**Floor-standing robot arm for stacking crates**

**Who needs it**
- Food plants and public catering depots. People there lift crates on to pallets all day, and the strain and sick leave cost more each year.
- Most orders come by tender. Every rating must be provable at acceptance. Bearings, seals and hoses must be catalogue items.

**What it must do**
- Carry 250 kg, gripper included, at 3,150 mm from its upright axis.
- Keep the load upright within half a degree while it moves.
- Make half a turn, fully loaded at full reach, in 3 s or less.
- Return to a place within 2 mm.
- Come with a gripper for 400 x 300 mm crates (370 x 270 mm inside, with hand holes) of up to 50 kg. Crates are set wall to wall, and none may drop when air or power fails.

**Site**
- Three shifts, daily wash-down: IP67.
- 400 V three-phase, 3.2 kW mean. Air at 6 bar. The control cabinet is a separate project.
- After a stop, staff must be able to free each axis at the arm.

**Must fit**
- Existing plinths: eight M24 anchors on an 800 mm circle, in pairs 15° apart about the diagonals.
- Tool flange to ISO 9409-1-160-11-M12.
- Base within 1,300 x 900 mm, plugs included.
- At most 1,900 kg with gripper, for the plants' 2 t trucks.

**Business**
- 1,000 a year.
- Factory cost below €35,000 without the cabinet.
- We are an iron foundry with a machine shop. We don't build precision gear units, and we can coil wire but not temper or shot-peen it.

---

**What the load asks for**

The load must move out, up and round, and turn about an upright line. That is four driven axes. Two cases size the arm:

- Holding 250 kg with the arm stretched out.
- Swinging it at full reach. The load alone has 250 × 3.15² = 2,480 kg m². With the links I estimate 4,700 kg m².

**Where to put the drives**

| Choice | Alternative | Why it loses |
|---|---|---|
| Both arm drives at the shoulder, with a rod to the upper arm | Drive at the elbow | Its motor and reducer (95 kg) add 95 × 9.81 × 1.28 × sin 55° = 980 N m to the lower arm's axis in mid-travel, where it has 600 to spare |
| Rods keep the flange level | Driven tilt axis | One more motor, reducer and brake, against the cost aim |
| Spring balancer | Larger lower-arm drive | Load, wrist and upper arm alone need 460 × 9.81 × 1.28 = 5,780 N m; the reducer is rated at 5,400 |
| Cast iron arms | Welded steel boxes | Hours of welding per arm; at 1,000 a year patterns pay |

The shoulder stands 300 mm ahead of the waist axis, the arms are 1,280 and 1,350 mm long, and the flange lies 260 mm ahead of the wrist. The control keeps the arms at most 160° apart, where they span 2,590 mm. Reach is 300 + 2,590 + 260 = 3,150 mm.

**Four drives, two motor sizes**

The shoulder drives face each other on one line and are identical. The waist uses the same motor, so three of the four motors are alike. At 3,150 mm, one arc minute of play is 0.9 mm, so I buy low-backlash cycloidal reducers. Their own bearings carry the links.

| Axis | Needed, N m | Rated / peak, N m | Speed |
|---|---|---|---|
| Waist | 7,000 to turn half round in 3 s | 4,900 / 12,250 | 95°/s |
| Lower arm | 4,800 to hold (estimate) | 5,400 / 13,500 | 95°/s |
| Upper arm | 4,400 to hold (estimate) | 5,400 / 13,500 | 95°/s |
| Flange | 360 to spin a 1.2 x 0.8 m layer up in 0.5 s | 650 / 1,625 | 240°/s |

A shoulder motor gives 32 N m × 201 × 0.85 = 5,470 N m, so the reducer sets the limit. At 95°/s it turns at 3,180 rpm; its top speed is 3,500.

Twelve M16 screws pass through each shoulder reducer into its arm. At 120 kN each and a friction of 0.15 they hold 23,000 N m, against a peak of 13,500.

**The rod's short lever at full stretch**

The parallel arm is a 500 mm crank that moves the upper arm's tail. With the arms 160° apart, the rod's lever shrinks to 143 mm, and holding the load takes 4,400 / 0.143 = 31 kN. This case sizes the fork pins and the elbow. With the weights and the rear levelling rod added the elbow carries about 36 kN, the smaller share on the left bearing. There the shaft's 50 mm end reaches 48 mm from its seat to the bearing's middle: at most 18 × 48 = 864 N m, or 70 MPa. At the drive's peak torque that triples, which tempered 42CrMo4 still stands. The right end carries the link: at 85° of lean the rear rod pulls 1,600 / 0.19 = 8.4 kN, 266 mm outside the bearing's middle. That is 2,240 N m, or 106 MPa in 60 mm.

The upper arm is a box with an 11 mm wall. The load and wrist bend it at about 14 MPa where the channel under it ends, so stiffness governs, not strength.

**Balancing the lower arm**

Two nested springs (56 N/mm together) pull between the elbow line and a point 270 mm above the shoulder. At 85° of lean they give 17 kN on a lever of 268 mm, or 4,600 N m. At 55° they give only about 2,300, so the drive works hardest in mid-travel. The balancer hangs on a trunnion on the lower arm's ear, which keeps its pull off the elbow shaft.

**Keeping crates upright**

Two parallelograms run from frame to elbow link to wrist, with 450 mm levers. The front levers point 40° up, which puts them square to their rod in the middle of the upper arm's travel (-20 to 120°). At both ends 154 mm of lever remains. The load's overhang and hard braking make about 1,600 N m, so the front rod sees 10 kN.

**Crates set wall to wall**

The gripper works from inside the crate. Two fixed guides take side load with 2 mm of play on each side. Two jaws spread into the hand holes, and their lips end 3 mm short of the outer face of a centred crate; at 1 mm, the play could leave one 1 mm proud, against the next crate. The cylinders lock when extended.

**Cables, water and oil**

Cables rise through the hollow waist reducer, where 1,020 mm of loose trunk takes 180° of twist each way. Those for the wrist then run inside both arms. The sockets point back and down under the base's hood, so plugs add little to its length. O-rings, lip seals and gaskets on machined faces close the housings. The waist's oil drains by a hose to the connector plate, the wrist's through a plug in its reducer, reached through the turning disc. A panel button lifts each brake while an enabling button is held.

**Materials and processes**

| Pieces | Material | Process and what it asks |
|---|---|---|
| Base, frame, arms, parallel rod, elbow link, tilt housing, gearbox covers, balancer eye | Ductile iron | Sand cast, then milled: draft, 3 mm of stock, cored hollows |
| Rod eyes, balancer head | Cast steel | Cast, since they are welded |
| Levelling rods, balancer tube | Steel S355 | Sawn and welded |
| Shafts, pins, trunnion | 42CrMo4 | Turned; bearing seats ground |
| Pinions | 16MnCr5 | Hobbed and hardened |
| Turning disc | C45 | Turned, drilled |
| Springs | Spring steel | Coiled here; tempered and peened by a spring maker |
| Brackets, covers | Steel S235 | Laser-cut, some bent |
| Gripper plate; jaws and guides | Aluminium 6061; stainless 304 | Laser-cut; jaws and guides bent and polished |

Reducers, motors, bearings, seals, valve and cylinders are bought.

**Building and servicing it**

1. Screw the waist reducer under the frame, lower both on to the base, and tighten the output screws from below.
2. Join lower and parallel arm with their bearing and lower them between the cheeks.
3. Slide in the shoulder reducers from outside; add covers and motors.
4. Fit the upper arm, parallel rod, wrist and levelling rods.
5. Hang the balancer, held at length by two jacking screws. The same screws unload it for service.
6. Add the gripper, draw in the harness, and close the covers.

Five nipples grease elbow, link and wrist. Jacking threads free the eye caps.

**Check against the brief**

The changes named below, such as the battery for the brake buttons, are not in the model.

| Target | Verdict |
|---|---|
| 250 kg | To be tested; static torques lie within the ratings |
| 3,150 mm reach | Met: 3,150 |
| Upright within 0.5° | To be tested; stretch of the rod tubes gives under 0.1°, to which bending of the levers and bearing play must still be added |
| Half turn in 3 s | To be tested; 1.89 s at speed + 0.64 s to start and stop = 2.5 s |
| Return within 2 mm | To be tested |
| Wall-to-wall crates | To be tested; with the play taken up the lips stay 3 - 2 = 1 mm inside, but then one bears on only 10 mm of the crate's 15 mm wall; only for stacks built layer by layer, if the hand holes begin within 45 mm of the rim |
| Crates of 50 kg | To be tested; 245 N on each jaw's 80 x 4 mm lip bends it at about 24 MPa |
| No drop on air or power failure | To be tested; end locks and a detented valve provide it |
| IP67; 3.2 kW mean at 400 V | To be tested |
| Three shifts | Not shown; the life of reducers and bearings, and the waist's mean torque against its 4,900 N m, must be worked out for a full day's cycles |
| Air at 6 bar | Met: the cylinders are specified for 6 bar |
| Free each axis | Met while the cabinet's 24 V is on; missed in a power cut, when nobody could free a pinned person. Before release the cabinet must back up the brake buttons' supply with a battery, its size to be worked out and each axis to be tested with the mains off. Since a lifted brake lets the arm drop, it must be slung or propped before anyone presses a button |
| Anchors | Met: eight 30 mm holes on 800 mm, 7.5° either side of each diagonal |
| Tool flange | Met in hole circle, threads, dowel hole, recess diameter and rim diameter: the disc is 230 mm wide, 30 more than the standard's rim, so a step of 200 mm, 10 mm high, is turned on its tool side. The recess's depth (6 mm) and the fits are still to be compared with the standard |
| Base 1,300 x 900 mm | Met: 1,136 x 760, which leaves 164 mm for plugs |
| 1,900 kg | Met: 1,665 |
| Catalogue bearings, seals, hoses | Missed in part: the reducers' main bearings and output seals are special, and gaskets and plain bushes are our own. To ask the buyer before release: does a reducer bought whole from a catalogue count, and may gaskets and bushes be ours? |
| €35,000 | Not costed; like drives, passive levelling and castings serve it, but bought units and our own hours must be added up before release |

**Weak spots that stay open**

- The gripper plate (590 x 400 mm) overhangs the crate, so a higher neighbouring stack is in its way. To ask the buyer: are stacks always built layer by layer, and where do the hand holes begin? If not in layers, plate, rails and jaws must shrink to the crate's outline; if the holes begin more than 45 mm below the rim, the jaws must reach deeper.
- Beyond half a turn of the flange, the gripper's hoses bend tighter than is usual. Either their loop must grow or the control must keep the flange within half a turn each way.
- With the arms stretched, the upper arm's drive at peak torque would load the parallel rod's bearings with 94 kN, about their static rating. The control must limit its torque there.
- The springs work at up to about 645 MPa and depend on good peening; their fatigue life is yet to be calculated.
- The first lower arms need an X-ray at the roots of the elbow's ears.

design.py (build123d, millimetres) builds the pieces and their assembly, and ends with product, the parts list, where each made piece names the folder of its shop programs. Its other words: bodies: what moves as one, the first standing still; joins: how the copies of a body hold; joints: a tree, each at 0 in the pose drawn; stops: copies that meet at the end of a range; loops: pins that close a linkage; couples: gears, screws, belts and cables; followers: pushed along until they touch; springs: their two ends; order: each copy with the way it comes from, and how far; show: about six seconds of the product at work; stands: false if it is held, hung or bolted down; mounted: what a wall, door or bench holds; pushed: stays until it is moved on; edge: stands at a table's edge; yearly: how many are made in a year; spec: the ratings, loads, sizes and flows of such a product; drives: what moves each axis; tools: tool points with their payload; harnesses: wires and cables with their ends, holds and runs, cut to length. Part 1 of 5:

FILE: design.py
"""Each link has its own frame: x forward, y to the robot's left, z up, with the lower arm upright and the upper arm level."""
import math
from collections import namedtuple
from functools import cache

from build123d import *


# ---------------------------------------------------------------- axes
WAIST_ANGLE, LOWER_ANGLE, UPPER_ANGLE, FLANGE_ANGLE = 28, 44, 83, -28
WAIST_RANGE, LOWER_RANGE, UPPER_RANGE, FLANGE_RANGE = (-180, 180), (-42, 85), (-20, 120), (-300, 300)
ELBOW_RANGE = (-70, 70)  # the controller keeps the arms 20 to 160 degrees apart
SHOULDER_X, SHOULDER_Z = 300, 814.5
LOWER_LENGTH, UPPER_LENGTH = 1280, 1350
FLANGE_X, FLANGE_Z = 260, -247
TAIL_X, TAIL_Z = -500, -30  # the parallel rod's pins, on parallel arm and upper arm
LEVER, FRONT_LEVER_ANGLE, REAR_LEVER_ANGLE = 450, 40, 160  # the two levelling parallelograms
FRONT_ROD_Y, REAR_ROD_Y, BALANCER_Y = -148, -385, 300
BALANCER_EYE_Z = 270  # above the shoulder
STOCK, DRAFT, LEAD_IN = 3, 1.5, 1  # on castings
PRESS, TURNED_PRESS, BEARING_FIT, SEAT_FIT, SLIP = 0.06, 0.09, 0.01, 0.02, 0.04  # on diameters: ground pins, caps and bushes, journals k5, housings N7
PILOT_PLAY, GROUND_PLAY = 0.15, 0.05  # on large pilots, whose seats are milled; those on the line of the shoulder are ground
FLOAT = 0.6  # end play where a stack of pieces sets a length
PITCH = {3: 0.5, 4: 0.7, 5: 0.8, 6: 1, 8: 1.25, 10: 1.5, 12: 1.75, 16: 2, 20: 2.5, 24: 3, 36: 2}
CLEARANCE = {3: 3.4, 4: 4.5, 5: 5.5, 6: 6.6, 8: 9, 10: 11, 12: 13.5, 16: 17.5, 20: 22}
TOOLING_D = 6.6  # holes that hold a casting on its fixture
UP, DOWN, LEFT, RIGHT, FRONT, BACK = (0, 0, 1), (0, 0, -1), (0, 1, 0), (0, -1, 0), (1, 0, 0), (-1, 0, 0)
ABOVE, BELOW = (Align.CENTER, Align.CENTER, Align.MIN), (Align.CENTER, Align.CENTER, Align.MAX)


def polar(radius, angle):
    return radius * math.cos(math.radians(angle)), radius * math.sin(math.radians(angle))


def facing(way, x=0, y=0, z=0):
    """A place whose z points that way."""
    return Plane((x, y, z), x_dir=LEFT if way[0] else FRONT, z_dir=way).location


def flank(side, x, y, z):
    """A place that looks outward on the left (side 1) or right (side -1), y from the middle."""
    return facing((0, side, 0), x, side * y, z)


def lift(place, height):
    return place * Pos(0, 0, height)


def spots(place, points):
    return [place * Pos(*point) for point in points]


def lifted(places, *heights):
    return [lift(place, height) for place in places for height in heights]


def all_spots(places, points):
    return [spot for place in places for spot in spots(place, points)]


def circle_of(place, d, count, start=0):
    return spots(place, [polar(d / 2, start + 360 * k / count) for k in range(count)])


def corners(length, width):
    return [(i * length / 2, j * width / 2) for i, j in ((1, 1), (-1, 1), (-1, -1), (1, -1))]


FRONT_X, FRONT_Z = polar(LEVER, FRONT_LEVER_ANGLE)
REAR_X, REAR_Z = polar(LEVER, REAR_LEVER_ANGLE)

# Machined features. A seat's place is the middle of its floor, a hole's is its mouth; z points out of the metal.
Seat = namedtuple("Seat", "name place d depth inner fit island", defaults=(0, False, False))
Flat = namedtuple("Flat", "name place length width depth")
Holes = namedtuple("Holes", "name places d depth kind spot", defaults=("drill", None))
# Turned pieces: steps (diameter, length) or (diameter, length, thread pitch) from z = start upward, and bores (diameter, depth) from each end.
Turned = namedtuple("Turned", "start steps low_bores high_bores", defaults=((), ()))
EDGE_BREAK, RIM_BREAK, SUNK_HEAD = 0.5, 0.3, 26.9  # on turned and cast pieces, and on sheets and holes' mouths; the countersink takes ISO 10642 M12
SYNC_D, SYNC_DEPTH = 6, 7  # two reamed holes across each axis line up at one known angle, and take the calibration gauge
WAIST_SYNC, SHOULDER_SYNC = Rot(0, 0, 142.5), Rot(0, 40, 0)
NIPPLE_M, NIPPLE_THREAD, NIPPLE_GAP = 6, 5, 0.3  # grease nipples DIN 71412; their taper thread seats before the hexagon does

# ---------------------------------------------------------------- bought units
Bearing = namedtuple("Bearing", "bore d width")
EYE_BEARING = Bearing(30, 62, 25)  # sealed spherical roller bearing 22206
ROD_BEARING = Bearing(40, 80, 28)  # sealed spherical roller bearing 22208
ELBOW_BEARING = Bearing(50, 85, 26)  # tapered roller bearing 33110
EAR_BEARING = Bearing(60, 95, 27)  # tapered roller bearing 33012, on the elbow link's side
HUB_BEARING = Bearing(60, 85, 17)  # tapered roller bearing 32912, the elbow link's inner one
LINK_BEARING = Bearing(45, 75, 20)  # tapered roller bearing 32009
WRIST_BEARING = Bearing(35, 62, 18)  # tapered roller bearing 32007
CRANK_BEARING = Bearing(260, 320, 28)  # ball bearing 61852
GEAR_BEARING = Bearing(120, 150, 16)  # ball bearing 61824
ELBOW_SEAL, WRIST_SEAL, SLEEVE_SEAL = Bearing(60, 75, 8), Bearing(42, 55, 7), Bearing(100, 120, 12)  # DIN 3760
SHAFT_SEAL, EAR_SEAL, LINK_SEAL = Bearing(60, 80, 8), Bearing(70, 95, 10), Bearing(70, 85, 8)  # DIN 3760
END_CAP_T, SLEEVE_CORD, SLEEVE_GROOVE = 6.5, 5, 6  # they close the reducers' bores
EYE_NUT, WRIST_NUT, LINK_NUT, ELBOW_NUT = Bearing(30, 45, 7), Bearing(35, 52, 8), Bearing(45, 65, 10), Bearing(50, 70, 11)  # DIN 981 KM
NUT_PITCH, RELIEF, RELIEF_DEPTH = 1.5, 3, 1.2

# Two-stage cycloidal reducers: z = 0 is the output face, the motor lies toward +z.
# The output screws stand in three groups of (radius, angle); those of the shoulders pass right through the carrier.
Reducer = namedtuple("Reducer", "carrier_d case_d case_z flange_d flange_z flange_t case_circle case_screws case_m out_group out_m "
                                "plate disc_t length bore pins pin_circle pin_d throw cam_d module sun planet gear_t play")
WAIST_GEAR = Reducer(380, 430, 10, 520, 72, 35, 480, 18, 16, [(145, 12 * k) for k in range(-2, 3)], 16, 50, 26, 150, 108, 48, 396, 14, 2.5, 56, 2.5, 63, 36, 16, PILOT_PLAY)
ARM_GEAR = Reducer(290, 328, 10, 380, 85, 28, 356, 16, 12, [(115, -13), (115, 0), (115, 13), (88, 0)], 16, 42, 25, 133, 47, 40, 300, 12, 2.2, 56, 1.5, 18, 90, 16, GROUND_PLAY)
WRIST_GEAR = Reducer(136, 160, 7, 190, 24, 17, 176, 12, 8, [(38, -16), (38, 16)], 12, 26, 11, 70, 26, 40, 142, 6, 1, 26, 1, 21, 57, 10, PILOT_PLAY)
GEAR_GAP, BACKLASH = 3, 0.1
FACE_RINGS = (146, 262)  # bores of the O-rings inside and outside the shoulders' output screws
OUTPUT_WASHER = Bearing(16.5, 24, 4)  # hardened, sold with the reducer
DRAIN_XY, DRAIN_D, DRAIN_RING, DRAIN_FLOOR = polar(150, 222), 10, 18, 12  # the oil outlets of waist and wrist
CENTRE_TEETH, WAIST_PINION_TEETH, CENTRE_WIDTH = 148, 22, 24

# Servo motors: z = 0 is the flange face, the shaft points to -z, the cables leave toward -y
Motor = namedtuple("Motor", "square corner length flange_t circle screw pilot_d shaft_d shaft_out shank_d shank_l pin_d rotor_d stack bearing brake_t")
MAIN_MOTOR = Motor(168, 34, 240, 16, 200, 12, 130, 35, 30, 22, 32, 8, 100, 100, Bearing(35, 72, 17), 26)  # flange with four M12 on 200
WRIST_MOTOR = Motor(122, 22, 164, 12, 145, 8, 110, 25, 22, 14, 24, 5, 70, 50, Bearing(25, 52, 15), 18)  # flange with four M8 on 145
MOTOR_PILOT, MOTOR_BOX, MOTOR_WALL, RESOLVER_T, LID_T, GLAND_BORE, GLAND_OUT = 8, 28, 10, 14, 4, 20, 12
MAIN_LEADS_D, WRIST_LEADS_D = 14.4, 12.4
TIE_BRIDGE = facing(FRONT, WRIST_MOTOR.square / 2, -15, 83)
CORD, GROOVE_DEPTH, GROOVE_WIDTH = 3, 2.3, 4  # O-rings

# ---------------------------------------------------------------- base
BASE_FRONT, BASE_HALF, FOOT_H, NECK_R, NECK_Z, NECK_PLATE = 408, 380, 95, 200, 228, 30
HOOD_X, HOOD_Z, HEEL_X, TAIL_WALL = -728, 215, -620, 14
FOOT_GAP, BASE_HOLLOW = 6, [(BASE_FRONT - 800, 0, 778), (200, 200, 158), (-348, BASE_HALF - 52, 30), (-348, 52 - BASE_HALF, 30), (200, -200, 158)]
LAND_H = 1  # machined gasket faces stand proud of the cast skin
BASE_COVER = Pos(0, 0, HOOD_Z + LAND_H)
ANCHOR_CIRCLE, ANCHOR_D, ANCHOR_SEAT_D, ANCHOR_SEAT_Z = 800, 30, 52, 62  # for eight M24
ANCHORS = [polar(ANCHOR_CIRCLE / 2, 45 + 90 * k + turn) for k in range(4) for turn in (-7.5, 7.5)]
LIFT_EYE_X, LIFT_EYE_Z, LIFT_EYE_R, LIFT_EYE_D = -338, 187, 42, 38
HOOD_SLANT = math.degrees(math.atan2(HEEL_X - HOOD_X, HOOD_Z))
PANEL = Pos(-620, 0, 105) * Rot(0, -HOOD_SLANT, 0) * facing(BACK)  # the connector plate's seat
PANEL_SIZE, PANEL_WINDOW, PANEL_T, SHEET_T, GASKET_T = (640, 160), (580, 104), 6, 3, 2
LIMITER, LIMITER_HOLE = Bearing(6.4, 12, 1.6), 11.7  # washers ISO 7089, captive in the gaskets' holes, stop the squeeze at 20%
PANEL_SCREWS = [(x, y) for x in range(-305, 306, 122) for y in (-67, 67)]
POWER_INLET_X, SIGNAL_INLET_X, VALVE_INLET_X, AIR_INLET_X, OIL_OUTLET_X = 150, -190, -110, -40, -250
BASE_COVER_OUTLINE = [(-250, 105, 15), (-425, 215, -15), (-445, 345, 15), (-635, 345, 15), (-635, -345, 15), (-445, -345, 15), (-425, -215, -15), (-250, -105, 15)]
BASE_WINDOW = [(-278, 88, 15), (-455, 198, -15), (-473, 317, 15), (-607, 317, 15), (-607, -317, 15), (-473, -317, 15), (-455, -198, -15), (-278, -88, 15)]
BASE_COVER_SCREWS = [(-249, 0), (-636, 0)] + [(x, side * y) for x, y in ((-249, 100), (-350, 151), (-455, 210), (-446, 346), (-541, 346), (-636, 346), (-636, 230), (-636, 115)) for side in (1, -1)]
STOP_Y, STOP_PIVOT_Z, STOP_T, STOP_WIDTH, STOP_LENGTH, STOP_SWING, STOP_BOSS_Z, STOP_AXLE_D = 338, 62, 20, 60, 290, 16, 140, 20
EARTH_POINT, LUG_T = Pos(-500, 260, 18), 1
BASE_BRACKET = Pos(-465, -28, 26) * Rot(0, 0, 90)

# ---------------------------------------------------------------- frame
SKIRT_R, SKIRT_Z, DECK_R, DECK_LOW, DECK_Z, HUB_Z = 292, 290, 308, 376, 450, 464
CHEEK_IN, CHEEK_OUT, CHEEK_R, CHEEK_BACK = 215, 320, 246, 25
FLOOR_Z, FORK_PAD_Y, FORK_PAD_Z = 425, 365, 416
OVAL_X, OVAL_Z, RIGHT_OVAL_Z, OVAL_SIZE = 291, 467, 525, (128, 46)
OUTPUT_Y = 165  # the shoulder reducers' output faces
WAIST_MOTOR_ANGLE, WAIST_MOTOR_Z = 126, 476
WAIST_MOTOR_XY = polar(WAIST_GEAR.module * (CENTRE_TEETH + WAIST_PINION_TEETH) / 2, WAIST_MOTOR_ANGLE)
CEILING_Z = 432
COVER_D, COVER_T, COVER_H, COVER_SPIGOT, COVER_CIRCLE, COVER_SCREWS = 432, 14, 35, 384, 412, 16
OIL_PLUGS = [polar(150, 90), polar(150, -90), polar(150, -25)]
BAY_Y, BAY_Z, BAY_SIZE, BAY_DEPTH = 262, 582, (76, 204), 109  # the boards' room in the right cheek
BAY = facing(BACK, CHEEK_BACK - LAND_H, -BAY_Y, BAY_Z) * Rot(0, 0, 180)
BAY_COVER_SIZE = (116, 244)
BAY_SCREWS = [(x, y) for x in (-49, 49) for y in (-105, 0, 105)]
PORT_D, MOTOR_CABLE_D, CABINET_CABLE_D = 18, 7.3, 8.1  # a plug passes the port
BAY_PORTS = [-84 + 22 * k for k in range(5)]  # heights of the five signal cables, from the bay's middle
FRONT_STOP_ANGLE, REAR_STOP_ANGLE, OVERTRAVEL = 122, -64, 2  # the frame's stop faces, from upright
DAMPER_SIZE, DAMPER_R, DAMPER_Y, DAMPER_FOOT = (50, 34, 50), 218, 192, 5
# Three more on the lower arm's back end the angle between the arms: the upper arm's tail meets two, the parallel arm one
ARM_STOP_SIZE, ARM_STOP_SCREWS, ARM_STOP_Y = (90, 34, 22), [(-34, 0), (34, 0)], 58
TAIL_STOP, CRANK_STOP = (-90, -60, 797), (-99.5, -89.5, 302)  # lean, x and z of their pads
ARM_STOP_PADS, PAD_HALF, PAD_Y = [(TAIL_STOP, 26, (1, -1)), (CRANK_STOP, 68, (-1,))], 53, ARM_STOP_Y + 23  # height, and the sides that it reaches to
ARM_STOP_SEATS = [Pos(x, 0, z) * Rot(0, lean, 0) * Rot(-side * DRAFT, 0, 0) * Pos(0, side * ARM_STOP_Y, 0) for (lean, x, z), side in ((TAIL_STOP, 1), (TAIL_STOP, -1), (CRANK_STOP, -1))]

# ---------------------------------------------------------------- arms
LOWER_WALL, UPPER_WALL = 13, 11
# Sections: distance along the arm, the two edges across it, half width, corner radius.
LOWER_ROWS = [(0, -52, 184, 114, 40), (290, -46, 186, 118, 40), (580, -45, 168, 120, 40), (840, -48, 136, 126, 38), (1100, -62, 98, 144, 30), (1360, -80, 70, 150, 20)]
SHIELD_ROWS = [(885, 10, 124, 84, 26), (925, 10, 135, 104, 26), (1150, -14, 104, 116, 26)]  # the raised panel under the elbow
UPPER_ROWS = [(-350, 112, 322, 75, 36), (-10, 108, 308, 75, 36), (330, 92, 276, 73, 36), (670, 54, 226, 69, 34), (1010, 10, 166, 64, 32), (1345, -34, 108, 58, 28)]
UPPER_SLOTS, SLOT_SIZE = [(80, 197, -3), (530, 158, -7)], (225, 52)
HUB_R, HUB_WEB, HUB_RECESS, RING_R, RING_IN, RING_Y = 168, 38, 6, 190, 76, 120
EAR_IN, EAR_OUT, EAR_R, ELBOW_SEAT_Y = 96, 155, 70, 105
CHANNEL_HALF, ELBOW_BOSS_Y, SHAFT_SEAT_Y, SHAFT_SEAT_D = 38, 90, 70, 58
EAR_ROOT_R, CHANNEL_END_X = 30, 330  # the ears run into the lower arm with a radius, and the channel under the upper arm ends in a half round beyond the keel
FORK_Y, FORK_R, FORK_BORE = 80, 58, 50
TIP_R, TIP_Y, TIP_BORE = 45, 62, WRIST_BEARING.bore
BRACKET_PITCH, BRACKET_WIDTH, BRACKET_FOOT, BRACKET_HEEL, BRACKET_T, BEND_RADIUS = 46, 25, 42, 34, 6, 6
TIE_HOLE, TIE_PITCH, TIE_BELOW = 9, 20, 20  # two holes for a cable tie
ARM_BRACKET_H, WAIST_BRACKET_H = 68, 125
LOWER_BRACKETS = [(62, 330, 96, 114), (34, 900, 107, 125)]  # x, z, y of the pad inside, y of the spot face outside
UPPER_BRACKETS = [(358, 180, 54, 68), (715, 132, 50, 64), (1145, 68, 44, 58)]
TRUNNION_CIRCLE, TRUNNION_SCREWS, TRUNNION_FLANGE = 108, 6, 14
LINK_IN, LINK_HUB_IN, LINK_HUB_OUT = 230, 160, 300
TILT_IN, TILT_OUT, TILT_EAR_Y, WRIST_SEAT_Y = 68, 106, 130, 78
DRUM_R, DRUM_LOW, DRUM_TOP = 116, -208, -108
DISC_D, DISC_T, DISC_RIM, DISC_STEP = 230, 30, 5, 10
TOOL_CIRCLE, TOOL_RECESS, TOOL_PIN, TOOL_RIM = 160, 100, 12, 200  # ISO 9409-1-160-11-M12

# ---------------------------------------------------------------- rods and balancer
EYE_R, EYE_WIDTH, EYE_OFFSET, EYE_LIP, EYE_NECK = 43, 40, 23, 5, 95
PIN_D, PIN_DEPTH = 36, 40
PIN_COLLAR, THRUST_WASHER, THRUST_PLAY = 46, Bearing(46.4, 70, 3), 0.2  # the washers keep each rod from rolling more than 0.3 degrees
ROD_TUBE_D, ROD_TUBE_WALL = 40, 4
ROD_EYE_R, ROD_HALF, ROD_LIP_D = 56, 32, 72
CAN_D, CAN_WALL, CAN_TOP, CAN_END = 219, 5, 110, 775  # from the balancer's top pivot
CAN_BORE, CAN_PLAY = CAN_D - 2 * CAN_WALL + 0.4, 2.9  # the pipe is honed
GUIDE_IN, GUIDE_OUT, PISTON_T, PULL_ROD_D, PULL_ROD_LENGTH, PULL_NECK = 22, 12, 25, 60, 630, 208
Coil = namedtuple("Coil", "wire d coils free")
OUTER_SPRING, INNER_SPRING = Coil(21, 202, 9.5, 615), Coil(16, 152, 12.5, 600)  # 56 N/mm together, and 17 kN with the lower arm at 85 degrees

# ---------------------------------------------------------------- gripper
# It works from inside a Euro crate of 400 x 300 (ISO 3394) and 50 kg. Two fixed guides take all side load; the jaws spread, and their tongues only lift
# by the hand holes. Nothing stands outside the crate's walls
CRATE_INSIDE, CRATE_PLAY = (370, 270), 2
CRATE_GUIDE_TOP, CRATE_GUIDE_FOOT, CRATE_GUIDE_NECK, CRATE_GUIDE_DROP, CRATE_GUIDE_NOSE, CRATE_GUIDE_SLANT = 220, 34, 68, 108, 30, 25
CRATE_GUIDE_X, CRATE_GUIDE_Y = (size / 2 - CRATE_PLAY for size in CRATE_INSIDE)
CRATE_GUIDE_SCREWS, NOSE_TAPER = [(-22, y) for y in (-96, -32, 32, 96)], (12, 24)
GRIP_PLATE, GRIP_PLATE_T, GRIP_WINDOW = (590, 400), 12, (190, 270, 40, 110)
RAIL_SIZE, RAIL_Y, RAIL_LENGTH, RAIL_PITCH, RAIL_X, GUIDE_H = 15, 140, 160, 60, 210, 28  # profile rails, DIN 645 size 15
BLOCK_SIZE, BLOCK_PITCH, BLOCK_X, JAW_X, JAW_STROKE = (61, 34), 26, 40, 169, 25
JAW_T, JAW_FLANGE, JAW_DROP, JAW_LIP, JAW_LENGTH = 4, 66, 86, 28, 340
JAW_TONGUE, JAW_TAPER = 80, (16, 66)  # the web narrows to the tongue between these depths
LUG_SIZE, LUG_X, LUG_PITCH = (24, 40, 18), 38, 28
CYLINDER_X, CYLINDER_LENGTH, CYLINDER_SQUARE, CYLINDER_BORE, CYLINDER_CAP = 48, 95, 40, 25, 14  # a direct-mount cylinder, screwed on through its end caps
CYLINDER_PISTON, REED_X, REED_SIZE = 16, 47, (22, 6, 4)
JUNCTION_X, JUNCTION_SIZE, JUNCTION_SCREWS = 222, (60, 30, 22), [(-12, 0), (12, 0)]
DISTRIBUTOR_X, DISTRIBUTOR_SIZE, VALVE_SIZE = 160, (50, 44, 28), (36, 110, 44)


# ================================================================ sketches and features that many pieces share
def belt(circles, plane=Plane.XY):
    """The outline of a belt round circles (x, y, r), counter-clockwise; a negative r is a hollow."""
    runs = []
    for (x0, y0, r0), (x1, y1, r1) in zip(circles, circles[1:] + circles[:1]):
        runs.append(math.atan2(y1 - y0, x1 - x0) - math.acos((r0 - r1) / math.hypot(x1 - x0, y1 - y0)))
    edges = []
    for k, circle in enumerate(circles):
        on = lambda c, a: (c[0] + c[2] * math.cos(a), c[1] + c[2] * math.sin(a))
        turn = (runs[k] - runs[k - 1]) % math.copysign(math.tau, circle[2])
        edges.append(Edge.make_three_point_arc(on(circle, runs[k - 1]), on(circle, runs[k] - turn / 2), on(circle, runs[k])))
        edges.append(Edge.make_line(on(circle, runs[k]), on(circles[(k + 1) % len(circles)], runs[k])))
    return plane * Face(Wire(edges))


def oblong(x0, x1, y0, y1, r):
    return [(x1 - r, y1 - r, r), (x0 + r, y1 - r, r), (x0 + r, y0 + r, r), (x1 - r, y0 + r, r)]


def centred(length, width, r):
    return oblong(-length / 2, length / 2, -width / 2, width / 2, r)


def inset(circles, by):
    return [(x, y, r - by) for x, y, r in circles]


def swung(circles, angle, x=0, z=0):
    """A side outline leaned forward about y, then shifted."""
    c, s = polar(1, angle)
    return [(x + a * c + b * s, z - a * s + b * c, r) for a, b, r in circles]


def side_plane(y):
    return Plane.XZ.offset(-y)


def profile(points, plane=Plane.XZ):
    """A polygon through (a, b) or (a, b, corner radius)."""
    with BuildSketch() as sketch:
        with BuildLine():
            Polyline([p[:2] for p in points], close=True)
        make_face()
        for a, b, radius in (p for p in points if len(p) == 3):
            fillet(sketch.vertices().sort_by_distance((a, b, 0))[0], radius)
    return plane * sketch.face()


def mound(circles, z0, z1, edge=0, draft=DRAFT):
    """A plan outline at z0, drawn up to z1 with draft, its top edge rounded, or chamfered if negative."""
    with BuildPart() as p:
        extrude(belt(circles, Plane.XY.offset(z0)), z1 - z0, dir=UP, taper=draft)
        if edge:
            (fillet if edge > 0 else chamfer)(p.faces().sort_by(Axis.Z)[-1].edges(), abs(edge))
    return p.solid()


def slab(circles, y0, y1, edge=0, draft=DRAFT):
    """A side outline (x, z, r) at y0, drawn sideways to y1 with draft, its far edge rounded."""
    if y1 > y0:
        circles = [(x, -z, r) for x, z, r in reversed(circles)]
    return mound(circles, 0, abs(y1 - y0), edge, draft).moved(facing(LEFT if y1 > y0 else RIGHT, 0, y0, 0))


def boss(place, r, height, edge=0, draft=DRAFT):
    with BuildPart() as p:
        top = (r - height * math.tan(math.radians(draft)), height)
        revolve(profile([(0, 0), (r, 0), (*top, edge) if edge else top, (0, height)]), Axis.Z)
    return p.solid().moved(place)


def plug(place, d, height):
    return boss(place, d / 2, height, draft=0)


def blend(solid, radius):
    """Adds a solid to the part that is being built, with a fillet where they meet."""
    add(solid)
    fillet(edges(Select.NEW), radius)


def break_edges(thickness):
    """Chamfers the outline of the sheet that is being built, on both of its sides."""
    def square(edge):
        first, second = (face.normal_at(edge @ 0.5) for face in faces() if edge in face.edges())
        return first.dot(second) < 0.5

    chamfer([edge for edge in edges() if not edge.is_closed and not math.isclose(edge.length, thickness, abs_tol=0.01) and square(edge)], RIM_BREAK)


def box_section(row, wall, plane):
    """An arm's section: flat flanks, round corners, and a crown toward the parting in the middle."""
    _, low, high, half, r = row
    crown, middle = 0.05 * half, (high - low) / 2.5
    circles = [(high - middle, 0, middle), (high - crown - r, half - r, r), (low + crown + r, half - r, r),
               (low + middle, 0, middle), (low + crown + r, r - half, r), (high - crown - r, r - half, r)]
    return belt(inset(circles, wall), plane)


def tap_drill(d):
    return round(d - PITCH[d] + 0.01, 1)


def drilled_depth(holes):
    return holes.depth + 4 * PITCH[holes.d] if holes.kind == "tap" else holes.depth


def machine(features):
    """Cuts seats, flats and holes from the part that is being built."""
    for f in features:
        if isinstance(f, Seat):
            r, inner, lead = f.d / 2, f.inner / 2 * f.island, LEAD_IN * f.fit
            outside = [(r, f.depth - lead), (r + lead, f.depth)] if lead and not f.island else [(r, f.depth)]
            inside = [(inner - lead, f.depth), (inner, f.depth - lead)] if lead and f.island else [(inner, f.depth)]
            revolve(profile([(inner, 0), (r, 0), *outside, *inside]).moved(f.place), Axis(f.place), mode=Mode.SUBTRACT)
        elif isinstance(f, Flat):
            with Locations(f.place):
                Box(f.length, f.width, f.depth, align=ABOVE, mode=Mode.SUBTRACT)
        else:
            with Locations(*f.places):
                Cylinder(f.d / 2, f.depth, align=BELOW, mode=Mode.SUBTRACT)
                if f.kind == "tap":
                    Cylinder(tap_drill(f.d) / 2, drilled_depth(f), align=BELOW, mode=Mode.SUBTRACT)
                if f.kind == "sunk":
                    Cone(f.d / 2, SUNK_HEAD / 2, (SUNK_HEAD - f.d) / 2, align=BELOW, mode=Mode.SUBTRACT)
                if f.spot:
                    Cylinder(f.spot[0] / 2, f.spot[1], align=ABOVE, mode=Mode.SUBTRACT)


def turned_outside(piece):
    """(radius, z) along a turned piece's outside, with its chamfers."""
    points, z = [], piece.start
    for k, (d, length, *thread) in enumerate(piece.steps):
        for end, other, way in ((z, k - 1, 1), (z + length, k + 1, -1)):
            drop = (d - (piece.steps[other][0] if 0 <= other < len(piece.steps) else 0)) / 2
            c = (RELIEF_DEPTH if thread else EDGE_BREAK) if drop > RELIEF_DEPTH + 0.4 else 0
            points += [(d / 2 - c, end), (d / 2, end + way * c)][::way] if c else [(d / 2, end)]
        z += length
    return points


def turned_inside(bores):
    """(radius, depth) along the bores of one end, with the mouth's chamfer."""
    points, depth = [], 0
    for d, deep, *_ in bores:
        points += [(d / 2, depth), (d / 2, deep)] if depth else [(d / 2 + EDGE_BREAK, 0), (d / 2, EDGE_BREAK), (d / 2, deep)]
        depth = deep
    return points


def turn(piece):
    """Revolves a turned piece's outside, and bores it from both ends."""
    outside = turned_outside(piece)
    low, high = outside[0][1], outside[-1][1]
    revolve(profile([(0, low), *outside, (0, high)]), Axis.Z)
    for bores, end, way in ((piece.low_bores, low, 1), (piece.high_bores, high, -1)):
        if bores:
            inside = [(r, end + way * depth) for r, depth in turned_inside(bores)]
            revolve(profile([(0, end), *inside, (0, inside[-1][1])]), Axis.Z, mode=Mode.SUBTRACT)


def gear_outline(module, teeth, plane):
    """Involute teeth of 20 degrees; one tooth lies on +x."""
    pitch_r = module * teeth / 2
    base, root, tip = pitch_r * math.cos(math.radians(20)), pitch_r - 1.25 * module, pitch_r + module
    involute = lambda r: math.degrees(math.tan(a := math.acos(min(base / r, 1))) - a)
    half = lambda r: math.degrees((math.pi * module / 2 - BACKLASH) / 2 / pitch_r) + involute(pitch_r) - involute(r)
    start, edges = max(base, root), []
    for k in range(teeth):
        at = lambda r, way, n=k: polar(r, 360 * n / teeth + way * half(r))
        for way in (-1, 1):
            edges.append(Edge.make_three_point_arc(at(start, way), at((start + tip) / 2, way), at(tip, way)))
            if start > root:
                edges.append(Edge.make_line(at(root, way), at(start, way)))
        edges += [Edge.make_line(at(tip, -1), at(tip, 1)), Edge.make_line(at(root, 1), at(root, -1, k + 1))]
    face = Face(Wire(edges))
    return plane * (face if face.normal_at().Z > 0 else -face)


def output_holes(gear, place):
    """A reducer's output screws: three groups, between its crankshafts."""
    return spots(place, [polar(r, 60 + 120 * k + turn) for k in range(3) for r, turn in gear.out_group])


def case_holes(gear, place):
    return circle_of(place, gear.case_circle, gear.case_screws, 180 / gear.case_screws)


def motor_holes(motor, place):
    return circle_of(place, motor.circle, 4, 45)


def bracket_holes(place):
    return spots(place, [(-BRACKET_PITCH / 2, 0), (BRACKET_PITCH / 2, 0)])


def pin_seat(name, place, face_d=76):
    """The faced boss and the bore that take a rod's pin."""
    return [Seat(f"{name} boss", place, face_d, STOCK + 1), Seat(f"{name} pin bore", lift(place, -PIN_DEPTH - 2), PIN_D, PIN_DEPTH + 2, fit=True)]


def sync_hole(place):
    return Holes("sync hole", [lift(place, 1)], SYNC_D, SYNC_DEPTH + 1, "ream")


def grease_holes(places, wall):
    return Holes("grease nipples", places, NIPPLE_M, wall, "tap")


def pin_screw(place, boss_length):
    """A countersunk screw draws a rod's pin on to its collar from behind."""
    return Holes("pin screw", [lift(place, -boss_length) * Rot(180, 0, 0)], CLEARANCE[12], boss_length - PIN_DEPTH - 1, "sunk")


def gasket_land(place, size):
    return Flat("gasket face", place, size[0] + 8, size[1] + 8, STOCK + 1)


def places_named(features, name):
    return [place for f in features if f.name == name for place in f.places]


def damper_places(side, travel):
    """The seats of an arm's two dampers, which meet the frame just past the ends of its travel."""
    ends = ((FRONT_STOP_ANGLE - travel[1] - OVERTRAVEL, 1), (REAR_STOP_ANGLE - travel[0] + OVERTRAVEL, -1))
    return [Rot(0, angle, 0) * Pos(-way * DAMPER_SIZE[2], side * DAMPER_Y, DAMPER_R) * Rot(0, 90 * way, 0) for angle, way in ends]


def lug_top(places, y, radius=DAMPER_R + 34):
    """Looks outward, midway between an arm's two dampers."""
    middle = places[0].position + places[1].position
    return Rot(0, math.degrees(math.atan2(middle.X, middle.Z)), 0) * Pos(0, y, radius)


def damper_lug(places, y0, y1):
    front, rear = ([(p * Pos(way * 25, 0, -5)).position for way in (1, -1)] for p in places)
    top = lug_top(places, 0, DAMPER_R + 14).position
    lug = slab([(front[0].X, front[0].Z, 5), (front[1].X, front[1].Z, 5), (top.X, top.Z, 20), (rear[0].X, rear[0].Z, 5), (rear[1].X, rear[1].Z, 5)], y0, y1, 3, 0)
    return lug - plug(flank(math.copysign(1, y1), 0, OUTPUT_Y, 0), 2 * HUB_R + 6, 80)


LOWER_DAMPERS, CRANK_DAMPERS = damper_places(1, LOWER_RANGE), damper_places(-1, UPPER_RANGE)


BASE = Rot(0, 0, 180)
FRAME = BASE * Rot(0, 0, WAIST_ANGLE)
SHOULDER = FRAME * Pos(SHOULDER_X, 0, SHOULDER_Z)
LOWER = SHOULDER * Rot(0, LOWER_ANGLE, 0)
CRANK = SHOULDER * Rot(0, UPPER_ANGLE, 0)
LINK = LOWER * Pos(0, 0, LOWER_LENGTH) * Rot(0, -LOWER_ANGLE, 0)
UPPER = LINK * Rot(0, UPPER_ANGLE, 0)
TILT = UPPER * Pos(UPPER_LENGTH, 0, 0) * Rot(0, -UPPER_ANGLE, 0)
FLANGE = TILT * Pos(FLANGE_X, 0, FLANGE_Z) * Rot(0, 0, FLANGE_ANGLE)
PARALLEL_ROD = CRANK * Pos(TAIL_X, 0, TAIL_Z) * Rot(0, LOWER_ANGLE - UPPER_ANGLE, 0)
# Rods and balancer: x along them, y along their pins.
REAR_ROD = SHOULDER * Pos(REAR_X, REAR_ROD_Y, REAR_Z) * Rot(0, LOWER_ANGLE - 90, 0)
FRONT_ROD = LINK * Pos(FRONT_X, FRONT_ROD_Y, FRONT_Z) * Rot(0, UPPER_ANGLE, 0)
ELBOW_UP, ELBOW_OUT = polar(LOWER_LENGTH, LOWER_ANGLE)
BALANCER_LENGTH = math.hypot(ELBOW_OUT, ELBOW_UP - BALANCER_EYE_Z)
CAN = LINK * Pos(0, BALANCER_Y, 0) * Rot(0, 90 + math.degrees(math.atan2(ELBOW_OUT, ELBOW_UP - BALANCER_EYE_Z)), 0)
PULL = CAN * Pos(BALANCER_LENGTH, 0, 0)


def point(frame, x=0, y=0, z=0):
    return list((frame * Pos(x, y, z)).position)


def way(frame, direction=UP):
    return list((frame * Pos(*direction)).position - frame.position)


# ================================================================ base
NECK = facing(UP, z=NECK_Z)
WAIST_DRAIN = facing(DOWN, *DRAIN_XY, NECK_Z - NECK_PLATE)
NECK_SYNC = WAIST_SYNC * facing(FRONT, NECK_R + 36, 0, NECK_Z - 18)
BASE_CUTS = [
    *[Flat("foot pad", facing(DOWN, x, y), 250, 250, STOCK + 1) for x, y in corners(560, 560)],
    Holes("reducer screws", output_holes(WAIST_GEAR, facing(DOWN, z=NECK_Z - NECK_PLATE)), CLEARANCE[16], NECK_PLATE + 4, "through", (26, 6)),
    Seat("neck rim", lift(NECK, HUB_RECESS), 2 * NECK_R + 10, STOCK + 1, WAIST_GEAR.carrier_d - 10),
    Seat("reducer seat", NECK, WAIST_GEAR.carrier_d, HUB_RECESS, SLEEVE_SEAL.bore - 2 * STOCK, True),
    Seat("sleeve bore", lift(NECK, -NECK_PLATE - 4), SLEEVE_SEAL.bore - 2, NECK_PLATE + 4, SLEEVE_SEAL.bore - 2 - 2 * STOCK, True),
    *[Seat("anchor seat", Pos(x, y, ANCHOR_SEAT_Z), ANCHOR_SEAT_D, FOOT_H + 10 - ANCHOR_SEAT_Z) for x, y in ANCHORS],
    Holes("anchor holes", spots(Pos(0, 0, ANCHOR_SEAT_Z), ANCHORS), ANCHOR_D, ANCHOR_SEAT_Z, "through"),
    Holes("tooling holes", spots(Pos(0, 0, FOOT_H), [(360, 150), (360, -150), (-170, 335), (-170, -335)]), TOOLING_D, 22, "through"),
    *[Flat("cover face", BASE_COVER * Pos(x, 0, 0) * Rot(0, 0, 90), length, width, STOCK + 1) for x, length, width in ((-535, 730, 240), (-330, 440, 200))],
    gasket_land(PANEL, PANEL_SIZE),
    Holes("cover screws", spots(BASE_COVER, BASE_COVER_SCREWS), 6, 14, "tap"),
    Holes("plate screws", spots(PANEL, PANEL_SCREWS), 6, 14, "tap"),
    Holes("bracket screws", bracket_holes(BASE_BRACKET), 6, 10, "tap"),
    Holes("earth screw", [EARTH_POINT], 6, 15, "tap"),
    Holes("oil drain", [WAIST_DRAIN], 16, NECK_PLATE + 5, "tap", (26, 6)),
    Holes("equipment screw", [flank(side, -560, BASE_HALF - 1, 55) for side in (1, -1)], 10, 9, "tap"),
    sync_hole(NECK_SYNC),
    Holes("stop axle", [facing(LEFT, 0, BASE_HALF + 1, STOP_PIVOT_Z)], STOP_AXLE_D, 81, "ream"),
]


@cache
def base_body():
    with BuildPart() as p:
        foot = [(BASE_FRONT - 800, 0, 800), (200, 200, 180), (HEEL_X - 100, BASE_HALF - 30, 30), (HEEL_X - 100, 30 - BASE_HALF, 30), (200, -200, 180)]
        add(mound(foot, FOOT_GAP, FOOT_H, 14))
        revolve(profile([(0, 80), (358, 80), (358, FOOT_H - 3), (223, 142, 30), (222, 172, 10), (NECK_R + 2, 186, 10), (NECK_R, NECK_Z + HUB_RECESS + STOCK), (0, NECK_Z + HUB_RECESS + STOCK)]), Axis.Z)
        with BuildPart() as tail:
            add(mound(foot, FOOT_GAP, HOOD_Z, 8))
            nose = [(-160, 80, 20), (-375, 235, -20), (-380, 322, -20), (LIFT_EYE_X, 372, 30), (HOOD_X - 40, 390, 20), (HOOD_X - 40, -390, 20), (LIFT_EYE_X, -372, 30), (-380, -322, -20), (-375, -235, -20), (-160, -80, 20)]
            add(mound(nose, 0, HOOD_Z + 5), mode=Mode.INTERSECT)
        loft([belt(oblong(150, NECK_R + 36 + (NECK_Z - 18 - z) / 30, -half, half, 5), Plane.XY.offset(z)).moved(WAIST_SYNC) for z, half in ((110, 54), (NECK_Z - 2, 16))])
        add(mound(BASE_COVER_OUTLINE, HOOD_Z - 6, HOOD_Z + LAND_H + STOCK))
        for side in (1, -1):
            add(slab([(LIFT_EYE_X, LIFT_EYE_Z, LIFT_EYE_R), (LIFT_EYE_X, 70, LIFT_EYE_R + 6)], side * 344, side * (BASE_HALF - 2), 3, 0))
        for k in range(4):
            add(mound([(*ANCHORS[2 * k], 43), (*ANCHORS[2 * k + 1], 43)], FOOT_H - 10, FOOT_H + 6, 5, 10))
        blend(mound(oblong(-105, 105, 280, BASE_HALF - 2, 20), 40, STOP_BOSS_Z, 8), 8)
        blend(mound(oblong(190, 385, -9, 9, 8), 60, 150, 4) & slab([(190, 160, 5), (190, 60, 5), (385, 60, 5), (385, 92, 5)], -20, 20, draft=0), 5)
        for x, y in corners(2, 2):
            add(mound([(x * 250, y * 316, 50), (x * 316, y * 250, 50)], -8, STOCK).mirror(Plane.XY))
        extrude(profile([(HEEL_X, 0), (HEEL_X + 2 * (HOOD_X - HEEL_X), 2 * HOOD_Z), (-900, 0)]), 400, both=True, mode=Mode.SUBTRACT)
    return p.part


@cache
def base_rooms():
    """What the cores leave free: the bell under the neck with the tail's cable room, the hollow foot, the hood, the stop's slot and the lifting eyes."""
    with BuildPart() as inside:
        room = [(-150, 65, 15), (-405, 215, -15), (-430, 343, 15), (-720, 343, 15), (-720, -343, 15), (-430, -343, 15), (-405, -215, -15), (-150, -65, 15)]
        add(mound(room, 18, HOOD_Z - 24, 8, 0))
        split(bisect_by=Plane(lift(PANEL, -24)), keep=Keep.BOTTOM)
        add(mound(centred(*PANEL_WINDOW, 15), -30, 10, draft=0).moved(PANEL))
        add(mound(BASE_WINDOW, HOOD_Z - 40, HOOD_Z + 20, draft=0))
        with Locations(BASE_BRACKET):
            Box(100, 40, 20, align=BELOW, mode=Mode.SUBTRACT)
        bore = SLEEVE_SEAL.bore / 2 - 1 - STOCK
        revolve(profile([(0, -20), (308, -20), (308, 86), (304, 91), (200, 130, 20), (176, 170), (176, NECK_Z - NECK_PLATE - STOCK - 5), (171, NECK_Z - NECK_PLATE - STOCK), (bore, NECK_Z - NECK_PLATE - STOCK), (bore, NECK_Z + STOCK),
                         (WAIST_GEAR.carrier_d / 2 - STOCK, NECK_Z + STOCK), (WAIST_GEAR.carrier_d / 2 - STOCK, NECK_Z + 30), (0, NECK_Z + 30)]), Axis.Z)
    with BuildPart() as under:
        add(mound(BASE_HOLLOW, -20, FOOT_H - 19, 8, 0))
        add([plug(Pos(x, y, -30), ANCHOR_SEAT_D + 24, 130) for x, y in ANCHORS] + [mound(oblong(-72, 72, STOP_Y - 25, 400, 10), -30, FOOT_H, draft=0)], mode=Mode.SUBTRACT)
    with BuildPart() as hood:
        add(mound(oblong(-800, -500, TAIL_WALL + 6 - BASE_HALF, BASE_HALF - TAIL_WALL - 6, 10), -10, HOOD_Z - TAIL_WALL, 8, 0))
        split(bisect_by=Plane(lift(PANEL, -LAND_H)), keep=Keep.TOP)
        add(mound(centred(*PANEL_SIZE, 12), -5, STOCK, draft=0).moved(PANEL), mode=Mode.SUBTRACT)
    with BuildPart() as slot:
        reach = STOP_WIDTH / 2 + 200 * math.sin(math.radians(STOP_SWING))
        extrude(belt([(0, STOP_PIVOT_Z, STOP_WIDTH / 2 + 1), (0, STOP_PIVOT_Z + 200, reach - 1)], side_plane(STOP_Y)), STOP_T / 2 + 1, both=True)
        split(bisect_by=Plane.XY.offset(STOP_BOSS_Z + 20), keep=Keep.BOTTOM)
    return [inside.part, under.part, hood.part, slot.part, *[plug(flank(side, LIFT_EYE_X, 330, LIFT_EYE_Z), LIFT_EYE_D, 60) for side in (1, -1)]]


def make_base():
    with BuildPart() as p:
        add(base_body())
        add(base_rooms(), mode=Mode.SUBTRACT)
        machine(BASE_CUTS)
    return p.part


# ================================================================ frame
def shoulder(side, y):
    return flank(side, SHOULDER_X, y, SHOULDER_Z)


CASE_SEAT = facing(DOWN, z=NECK_Z + WAIST_GEAR.flange_z + WAIST_GEAR.flange_t)
WAIST_MOTOR_SEAT = Pos(*WAIST_MOTOR_XY, WAIST_MOTOR_Z)
HORN_PIN = facing(RIGHT, SHOULDER_X + REAR_X, REAR_ROD_Y + EYE_OFFSET, SHOULDER_Z + REAR_Z)
BALANCER_PIN = facing(LEFT, SHOULDER_X, BALANCER_Y - EYE_OFFSET, SHOULDER_Z + BALANCER_EYE_Z)
WAIST_MOTOR_PAD = centred(180, 180, 18)
FRAME_BRACKET = Pos(135, -28, DECK_Z + 6) * Rot(0, 0, 90)
WAIST_OIL_PLUGS = [Pos(*polar(240, angle), DECK_Z - 1) for angle in (185, 215)]  # filler and dipstick hole, clear of the centre gear
SKIRT_SYNC = WAIST_SYNC * facing(FRONT, SKIRT_R + 14, 0, SKIRT_Z + 10)
FRAME_SYNC = [SKIRT_SYNC] + [Pos(SHOULDER_X, side * (CHEEK_IN + 18), SHOULDER_Z) * SHOULDER_SYNC * Pos(0, 0, CHEEK_R) for side in (1, -1)]
STOP_BLOCK_SEATS = [Rot(0, 0, 15 * k) * facing(FRONT, SKIRT_R - 2.5, 0, SKIRT_Z + 28) for k in range(24) if k != 18]
ARM_FLANGE_Y = OUTPUT_Y + ARM_GEAR.flange_z
FRAME_CUTS = [
    Seat("skirt", facing(DOWN, z=SKIRT_Z), 2 * SKIRT_R + 4, STOCK + 1, WAIST_GEAR.flange_d + 10),
    Seat("waist reducer seat", CASE_SEAT, WAIST_GEAR.flange_d + 4, STOCK + 1, WAIST_GEAR.case_d - 2 * STOCK),
    Seat("waist reducer pilot", lift(CASE_SEAT, -42), WAIST_GEAR.case_d, 42, WAIST_GEAR.case_d - 2 * STOCK, True),
    Seat("centre gear bearing", facing(DOWN, z=CEILING_Z + GEAR_BEARING.width + FLOAT), GEAR_BEARING.d + 2 * SLIP, GEAR_BEARING.width + 1 + FLOAT, 106),
    Seat("bearing relief", facing(DOWN, z=CEILING_Z + GEAR_BEARING.width + FLOAT + 1), GEAR_BEARING.d - 10, 2, 106),
    Holes("waist case screws", case_holes(WAIST_GEAR, CASE_SEAT), 16, 28, "tap"),
    Seat("hub", facing(UP, z=HUB_Z), 184, STOCK + 1, 106),
    Seat("sleeve seal", facing(UP, z=HUB_Z - SLEEVE_SEAL.width), SLEEVE_SEAL.d, SLEEVE_SEAL.width, 106, True),
    Flat("waist motor pad", WAIST_MOTOR_SEAT * Rot(0, 0, 90), 190, 190, STOCK + 1),
    Seat("waist motor pilot", lift(WAIST_MOTOR_SEAT, -MOTOR_PILOT - 1), MAIN_MOTOR.pilot_d, MOTOR_PILOT + 1, 86, True),
    Holes("waist motor screws", motor_holes(MAIN_MOTOR, WAIST_MOTOR_SEAT), 12, 22, "tap"),
    Holes("deck tooling holes", spots(Pos(0, 0, DECK_Z), [point for length in (80, 125, 170) for point in corners(length, 674)]), TOOLING_D, 22, "through"),
    Holes("bracket screws", bracket_holes(FRAME_BRACKET), 6, 10, "tap"),
    Holes("waist oil plugs", WAIST_OIL_PLUGS, 16, DECK_Z - CEILING_Z + 5, "tap", (26, 3)),
    Holes("stop block screws", STOP_BLOCK_SEATS, 12, 10, "tap"),
    Holes("equipment screw", [facing(LEFT, CHEEK_BACK + 2, CHEEK_OUT + STOCK, 636)], 12, 18, "tap"),
    gasket_land(BAY, BAY_COVER_SIZE),
    Holes("bay cover screws", spots(BAY, BAY_SCREWS), 6, 14, "tap"),
    Holes("bay grommets", spots(lift(BAY, -BAY_DEPTH), [(0, z) for z in BAY_PORTS]), PORT_D, 36, "through"),
    *pin_seat("horn", HORN_PIN),
    Seat("balancer boss", BALANCER_PIN, 100, CHEEK_OUT + STOCK + 1 - BALANCER_PIN.position.Y),
    pin_seat("balancer", BALANCER_PIN)[1],
    pin_screw(HORN_PIN, 56),
    pin_screw(BALANCER_PIN, 60),
    *[sync_hole(place) for place in FRAME_SYNC],
    *[cut for side in (1, -1) for cut in (
        Seat("cover face", shoulder(side, CHEEK_OUT), COVER_D + 6, STOCK + 1, COVER_SPIGOT - 2 * STOCK),
        Seat("reducer seat", shoulder(side, ARM_FLANGE_Y), COVER_SPIGOT - 2 * STOCK - 1, STOCK + 1, ARM_GEAR.case_d - 2 * STOCK),
        Seat("cover pilot", shoulder(side, ARM_FLANGE_Y), COVER_SPIGOT, CHEEK_OUT - ARM_FLANGE_Y, COVER_SPIGOT - 2 * STOCK, True),
        Seat("reducer pilot", shoulder(side, CHEEK_IN - 1), ARM_GEAR.case_d, ARM_FLANGE_Y - CHEEK_IN + 1, ARM_GEAR.case_d - 2 * STOCK, True),
        Holes("case screws", case_holes(ARM_GEAR, shoulder(side, ARM_FLANGE_Y)), 12, 20, "tap"),
        Holes("cover screws", circle_of(shoulder(side, CHEEK_OUT), COVER_CIRCLE, COVER_SCREWS, 180 / COVER_SCREWS), 10, 19, "tap"),
        Holes("fork lift screws", [flank(side, x, FORK_PAD_Y, FORK_PAD_Z) for x in (-120, 130)], 20, 24, "tap"),
        Holes("fork lift dowel", [flank(side, 5, FORK_PAD_Y, FORK_PAD_Z)], 8, 8),
        Holes("cheek tooling holes", [flank(side, x, CHEEK_OUT + STOCK, z) for x, z in ((200, 460), (200, 515), (200, 570), (245, 570), (290, 570), (335, 570), (380, 570))], TOOLING_D, 18, "through"))],
]


def cheek_outline(side):
    front = [(395, DECK_LOW + 42, 42), (SHOULDER_X, SHOULDER_Z, CHEEK_R)]
    horn = [(SHOULDER_X + REAR_X, SHOULDER_Z + REAR_Z + 6, 62), (-22, 690, -50)] if side < 0 else []
    return [*front, *horn, (CHEEK_BACK + 46, DECK_LOW + 42, 42)]

@cache
def frame_body():
    with BuildPart() as p:
        revolve(profile([(0, SKIRT_Z - STOCK), (SKIRT_R - 2, SKIRT_Z - STOCK), (SKIRT_R, DECK_LOW - 3), (SKIRT_R + 3, DECK_LOW), (DECK_R - 3, DECK_LOW), (DECK_R, DECK_LOW + 3), (DECK_R, DECK_Z, 26), (94, DECK_Z), (91, DECK_Z + 3), (88, HUB_Z + STOCK), (0, HUB_Z + STOCK)]), Axis.Z)
        with Locations(*all_spots(STOP_BLOCK_SEATS, [(0, -4)])):
            Box(76, 64, 5, align=ABOVE, mode=Mode.SUBTRACT)
        add(mound(centred(30, 16, 4), -22, 0, draft=0).moved(SKIRT_SYNC))
        add(slab([(408, DECK_LOW + 25, 24), (100, DECK_LOW + 25, 24)], -CHEEK_IN - 5, CHEEK_IN + 5, draft=0))
        for side in (1, -1):
            with BuildPart() as cheek:
                add(slab(cheek_outline(side), side * CHEEK_IN, side * (CHEEK_IN + 30), draft=0))
                add(slab(cheek_outline(side), side * (CHEEK_IN + 30), side * (CHEEK_OUT + STOCK), 6, 15))
                chamfer(cheek.faces().sort_by(Axis.Y)[0 if side > 0 else -1].edges(), 5)
                split(bisect_by=Plane((372, side * (CHEEK_OUT + STOCK), 420), z_dir=(1, side * 0.85, -0.43)), keep=Keep.BOTTOM)
            add(slab(oblong(CHEEK_BACK, 170, DECK_LOW + 14, 714, 10), side * (CHEEK_IN - 15), side * (CHEEK_OUT + STOCK), 4, 0))
            add(slab(oblong(-152, 162, DECK_LOW + 6, DECK_Z - 1, 16), side * 200, side * FORK_PAD_Y, 8, 0))
            for angle, x0, x1 in ((FRONT_STOP_ANGLE, 0, 70), (REAR_STOP_ANGLE, -50, 0)):
                add(slab(swung(oblong(x0, x1, 182, 240, 8), angle, SHOULDER_X, SHOULDER_Z), side * (CHEEK_IN + 12), side * (DAMPER_Y - 17), -2.5, 0))
                add(slab(swung(oblong(x0 - 4, x1 + 4, 178, 232, 12), angle, SHOULDER_X, SHOULDER_Z), side * (CHEEK_IN + 12), side * (CHEEK_IN - 4), -5, 0))
        add(slab(oblong(CHEEK_BACK - 16, CHEEK_BACK + 30, 612, 700, 10), CHEEK_OUT - 36, CHEEK_OUT + STOCK, 3, 0))
        add(mound(inset(centred(*BAY_COVER_SIZE, 8), 2), -5, STOCK, draft=0).moved(BAY))
        add(mound(WAIST_MOTOR_PAD, DECK_LOW + 10, WAIST_MOTOR_Z + STOCK, draft=0).moved(Pos(*WAIST_MOTOR_XY)))
        add(slab([(SHOULDER_X, SHOULDER_Z + BALANCER_EYE_Z, 38), (SHOULDER_X - 60, SHOULDER_Z + 205, 15), (SHOULDER_X + 60, SHOULDER_Z + 205, 15)], CHEEK_IN + 2, BALANCER_Y - 36, 6))
        add(boss(lift(BALANCER_PIN, -20), 32, 20 + STOCK))
        add(boss(lift(HORN_PIN, -60), 37, 60 + STOCK))
        add(slab(oblong(-22, 22, SKIRT_Z + 8, DECK_LOW + 20, 8), 20 - SKIRT_R, -STOP_Y - 14, 5, 0))  # the lug that meets the stop pin
        with Locations(FRAME_BRACKET):
            Box(100, 40, 12, align=BELOW)
    return p.part


@cache
def frame_rooms():
    """What the cores leave free: the three gear rooms, the hollows of the cheeks and the boards' bay."""
    seat_z, pilot_r = CASE_SEAT.position.Z - STOCK, WAIST_GEAR.case_d / 2 - STOCK
    with BuildPart() as waist:
        revolve(profile([(190, DECK_LOW + 14), (DECK_R - 26, DECK_LOW + 14), (DECK_R - 20, DECK_LOW + 20), (DECK_R - 20, CEILING_Z - 8), (DECK_R - 28, CEILING_Z), (190, CEILING_Z)]), Axis.Z)
        for side in (1, -1):
            add(mound(oblong(140, 400, *sorted((side * 180, side * 400)), 20), DECK_LOW, DECK_Z, draft=0), mode=Mode.SUBTRACT)
        revolve(profile([(0, SKIRT_Z - 30), (268, SKIRT_Z - 30), (268, seat_z - 3), (265, seat_z), (pilot_r, seat_z), (pilot_r, CEILING_Z), (53, CEILING_Z), (53, HUB_Z + 30), (0, HUB_Z + 30)]), Axis.Z)
        add(plug(lift(WAIST_MOTOR_SEAT, -84), 86, 116))
    rooms = [waist.part, mound(centred(*BAY_SIZE, 10), -20, BAY_DEPTH, -3, 0).moved(BAY * Rot(180, 0, 0))]
    for side in (1, -1):
        with BuildPart() as gear_room:
            add(plug(shoulder(side, CHEEK_IN - 20), ARM_GEAR.case_d - 2 * STOCK, 80))
            add(plug(shoulder(side, ARM_FLANGE_Y + STOCK), COVER_SPIGOT - 2 * STOCK, 100))
        with BuildPart() as leg:
            add(slab([(345, FLOOR_Z + 31, 30), (424, 600, 18), (SHOULDER_X, SHOULDER_Z, -218), (179, 596, 22), (187, FLOOR_Z + 31, 30)], side * (CHEEK_IN - 20), side * (CHEEK_OUT - 13), -6, 0))
            with BuildSketch(Plane(flank(side, OVAL_X, CHEEK_OUT - 30, OVAL_Z if side > 0 else RIGHT_OVAL_Z))):
                SlotOverall(*OVAL_SIZE)
            extrude(amount=60)
        lifting = Pos(SHOULDER_X, side * 262, SHOULDER_Z) * Rot(0, -15, 0) * facing(BACK, CHEEK_R + 20)
        rooms += [gear_room.part, leg.part, mound(centred(52, 56, 16), 0, 54, -5, 3).moved(lifting)]
    with BuildPart() as horn:
        add(slab([(-121, 974, 28), (56, 752, 16), (SHOULDER_X, SHOULDER_Z, -220), (150, 1004, 13)], 10 - CHEEK_IN, 14 - CHEEK_OUT, -5, 0))
        add(slab(swung(oblong(-56, 6, 176, 246, 14), REAR_STOP_ANGLE, SHOULDER_X, SHOULDER_Z), -200, -CHEEK_OUT, draft=0), mode=Mode.SUBTRACT)
    column = slab([(126, 485, 15), (126, 650, 15), (84, 688, 12), (58, 685, 15), (58, 485, 15)], CHEEK_IN - 30, CHEEK_OUT - 13, -5, 0)
    pads = [mound(oblong(-98, 108, *sorted((side * 304, side * 351)), 14), DECK_LOW - 10, DECK_Z - 18, -5, 0) for side in (1, -1)]
    pads[1] -= slab(oblong(-23, 23, 0, DECK_Z, 8), -200, -400, draft=0)
    return [*rooms, horn.part, column, *[solid for pad in pads for solid in pad.solids()]]


def make_frame():
    with BuildPart() as p:
        add(frame_body())
        add(frame_rooms(), mode=Mode.SUBTRACT)
        machine(FRAME_CUTS)
    return p.part
